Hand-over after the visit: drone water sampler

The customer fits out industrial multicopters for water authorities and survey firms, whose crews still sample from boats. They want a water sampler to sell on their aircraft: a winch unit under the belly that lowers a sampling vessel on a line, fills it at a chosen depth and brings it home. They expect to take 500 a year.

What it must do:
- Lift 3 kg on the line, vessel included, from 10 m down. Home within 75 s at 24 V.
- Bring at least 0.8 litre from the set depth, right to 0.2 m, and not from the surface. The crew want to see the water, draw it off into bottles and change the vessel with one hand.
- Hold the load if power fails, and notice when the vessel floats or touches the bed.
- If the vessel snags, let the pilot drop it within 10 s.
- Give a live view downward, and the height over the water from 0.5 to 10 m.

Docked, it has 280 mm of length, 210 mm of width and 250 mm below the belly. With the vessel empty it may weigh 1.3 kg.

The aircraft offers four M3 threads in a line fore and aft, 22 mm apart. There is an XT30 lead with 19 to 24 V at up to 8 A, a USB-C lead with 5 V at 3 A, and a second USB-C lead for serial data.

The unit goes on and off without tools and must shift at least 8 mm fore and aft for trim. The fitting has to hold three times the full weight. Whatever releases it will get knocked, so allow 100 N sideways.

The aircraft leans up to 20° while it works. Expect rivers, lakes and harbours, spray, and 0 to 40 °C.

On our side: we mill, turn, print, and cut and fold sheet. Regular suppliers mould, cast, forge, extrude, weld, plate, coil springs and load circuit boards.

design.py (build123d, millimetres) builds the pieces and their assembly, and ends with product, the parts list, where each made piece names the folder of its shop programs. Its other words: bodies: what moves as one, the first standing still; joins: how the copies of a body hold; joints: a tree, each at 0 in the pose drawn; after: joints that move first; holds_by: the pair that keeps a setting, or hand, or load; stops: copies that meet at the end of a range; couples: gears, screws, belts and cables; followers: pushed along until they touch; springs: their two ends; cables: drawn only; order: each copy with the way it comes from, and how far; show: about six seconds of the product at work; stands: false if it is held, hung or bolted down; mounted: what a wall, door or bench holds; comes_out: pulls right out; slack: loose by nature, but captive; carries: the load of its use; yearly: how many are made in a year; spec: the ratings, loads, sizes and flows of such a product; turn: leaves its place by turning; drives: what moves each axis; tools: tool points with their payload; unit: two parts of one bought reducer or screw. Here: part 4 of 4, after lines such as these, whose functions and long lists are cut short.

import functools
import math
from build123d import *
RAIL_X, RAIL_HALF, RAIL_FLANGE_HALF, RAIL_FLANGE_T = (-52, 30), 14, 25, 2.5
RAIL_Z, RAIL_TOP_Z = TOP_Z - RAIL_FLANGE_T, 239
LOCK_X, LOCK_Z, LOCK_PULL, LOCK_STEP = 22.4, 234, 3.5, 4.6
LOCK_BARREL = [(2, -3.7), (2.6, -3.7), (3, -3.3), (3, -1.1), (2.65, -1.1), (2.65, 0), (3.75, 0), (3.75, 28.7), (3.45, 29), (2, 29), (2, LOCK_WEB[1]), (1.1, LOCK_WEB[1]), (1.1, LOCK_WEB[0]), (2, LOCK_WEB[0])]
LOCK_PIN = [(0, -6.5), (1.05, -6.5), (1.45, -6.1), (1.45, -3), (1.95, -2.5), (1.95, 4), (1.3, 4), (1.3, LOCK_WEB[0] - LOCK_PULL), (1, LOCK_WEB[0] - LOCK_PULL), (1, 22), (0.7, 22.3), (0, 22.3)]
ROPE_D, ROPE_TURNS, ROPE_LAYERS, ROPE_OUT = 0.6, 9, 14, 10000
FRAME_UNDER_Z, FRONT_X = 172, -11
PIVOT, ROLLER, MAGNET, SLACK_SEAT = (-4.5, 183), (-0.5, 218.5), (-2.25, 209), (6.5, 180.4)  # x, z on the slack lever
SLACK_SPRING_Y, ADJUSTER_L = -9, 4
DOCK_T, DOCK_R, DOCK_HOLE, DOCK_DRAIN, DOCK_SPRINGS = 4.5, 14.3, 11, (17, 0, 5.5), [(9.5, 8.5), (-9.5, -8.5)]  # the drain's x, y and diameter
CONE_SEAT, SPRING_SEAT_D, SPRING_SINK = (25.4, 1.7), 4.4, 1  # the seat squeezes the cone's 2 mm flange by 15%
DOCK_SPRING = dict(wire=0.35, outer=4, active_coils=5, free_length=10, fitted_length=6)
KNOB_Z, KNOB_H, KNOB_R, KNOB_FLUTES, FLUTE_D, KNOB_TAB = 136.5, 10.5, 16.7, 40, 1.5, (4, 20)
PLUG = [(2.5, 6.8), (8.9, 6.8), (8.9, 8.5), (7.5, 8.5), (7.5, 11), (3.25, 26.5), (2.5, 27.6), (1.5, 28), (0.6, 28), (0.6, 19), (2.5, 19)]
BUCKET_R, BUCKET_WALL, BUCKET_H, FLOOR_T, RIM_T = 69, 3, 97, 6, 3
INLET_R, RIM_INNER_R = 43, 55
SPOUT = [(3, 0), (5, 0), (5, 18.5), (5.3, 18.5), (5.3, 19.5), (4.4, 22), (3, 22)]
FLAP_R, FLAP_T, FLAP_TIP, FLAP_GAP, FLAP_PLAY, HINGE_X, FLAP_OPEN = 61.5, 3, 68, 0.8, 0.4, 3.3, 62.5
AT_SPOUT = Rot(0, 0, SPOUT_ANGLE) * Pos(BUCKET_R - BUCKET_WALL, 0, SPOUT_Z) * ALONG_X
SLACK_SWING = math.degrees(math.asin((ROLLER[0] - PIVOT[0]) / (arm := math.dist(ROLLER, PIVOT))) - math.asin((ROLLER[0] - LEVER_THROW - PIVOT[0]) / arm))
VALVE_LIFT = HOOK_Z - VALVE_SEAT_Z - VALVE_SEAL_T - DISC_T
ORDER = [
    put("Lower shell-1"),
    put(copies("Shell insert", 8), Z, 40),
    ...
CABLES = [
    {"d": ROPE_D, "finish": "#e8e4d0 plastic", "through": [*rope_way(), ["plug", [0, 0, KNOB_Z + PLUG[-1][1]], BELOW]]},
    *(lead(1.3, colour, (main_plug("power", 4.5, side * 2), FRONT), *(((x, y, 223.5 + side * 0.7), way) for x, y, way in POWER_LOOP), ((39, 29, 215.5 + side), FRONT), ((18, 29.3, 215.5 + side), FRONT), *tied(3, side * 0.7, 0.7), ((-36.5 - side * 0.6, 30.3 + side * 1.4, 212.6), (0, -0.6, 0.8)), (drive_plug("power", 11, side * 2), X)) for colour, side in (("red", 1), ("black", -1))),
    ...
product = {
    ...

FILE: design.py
    "springs": [
        {"copy": "Lock spring-1", "from": ["lock", [LOCK_X, -RAIL_HALF - LOCK_PIN[5][1], LOCK_Z]], "to": ["unit", [LOCK_X, -RAIL_HALF - LOCK_BARREL[-1][1], LOCK_Z]]},
        {"copy": "Slack spring-1", "from": ["lever", [SLACK_SEAT[0], SLACK_SPRING_Y, SLACK_SEAT[1]]], "to": ["unit", [SLACK_SEAT[0], SLACK_SPRING_Y, FRAME_UNDER_Z + ADJUSTER_L]]},
        *({"copy": f"Dock spring-{k + 1}", "from": ["dock", [x, y, FRAME_UNDER_Z - SPRING_SINK]], "to": ["unit", [x, y, FRAME_UNDER_Z - SPRING_SINK + DOCK_SPRING["fitted_length"]]]} for k, (x, y) in enumerate(DOCK_SPRINGS)),
    ],
    # 32 mN m through 60:1 at 30% (friction 0.11) give 0.57 N m; at 28.6 mN m an ampere, the bridge's limit of 2 A gives 1 N m
    # There is no brake as a part: the worm locks itself down to a friction of 0.047, and under that the shorted motor holds it
    "drives": [{"joint": "drum", "by": ["Motor-1", "Motor shaft-1"], "rated": 0.57, "peak": 1, "speed": 680, "brake": True}],
    "tools": [{"on": "Plug-1", "at": [0, 0, KNOB_Z + PLUG[0][1]], "payload_kg": 3}],
    "cables": CABLES,
    "order": ORDER,
    "show": [
        {"move": {"drum": 500}, "seconds": 1.1},
        {"move": {"drum": 800, "valve": VALVE_LIFT, "rear flap": FLAP_OPEN, "front flap": FLAP_OPEN}, "seconds": 1.2},
        {"move": {"valve": 0, "rear flap": 0, "front flap": 0, "slack": SLACK_SWING}, "seconds": 0.8},
        {"move": {"drum": 0, "slack": 0}, "seconds": 1.7},
        {"move": {"lock.slide": LOCK_PULL}, "seconds": 0.3},
        {"move": {"mount": 50}, "seconds": 0.6},
        {"move": {"mount": 0}, "seconds": 0.5},
        {"move": {"lock.slide": 0}, "seconds": 0.2},
    ],
    "carries": [{"on": ["Valve disc-1"], "newtons": 11}, {"on": ["Bucket floor-1"], "newtons": 15}],  # with the bucket, the rated 3 kg
    "stands": False,
    "mounted": ["Aircraft bracket-1"],
    "spec": {
        "size": [250, 2 * BUCKET_R, RAIL_TOP_Z],
        "grams": 1200,
        "volts": 24,
        "watts": 35,
        "hot": {"Heater coil-1": 500},
        "work": [{"drive": "drum", "by": "motor", "out": "rope", "travel": ROPE_OUT, "newtons": 29, "rated": 570}],
        "flows": [
            {"of": "water", "bar": 0.01, "in": [0, 0, FLOOR_T / 2], "out": [INLET_R / 2, 0, BUCKET_H - RIM_T], "open": {"valve": VALVE_LIFT}, "shut": {"valve": 0}, "bore": 8},
            {"of": "water", "bar": 0.01, "in": [0, 0, BUCKET_H / 2], "out": list((AT_SPOUT * Pos(0, 0, SPOUT[-1][1] - 1)).position), "open": {"drain": SPOUT[-1][1]}, "bore": 5},
        ],
    },
}
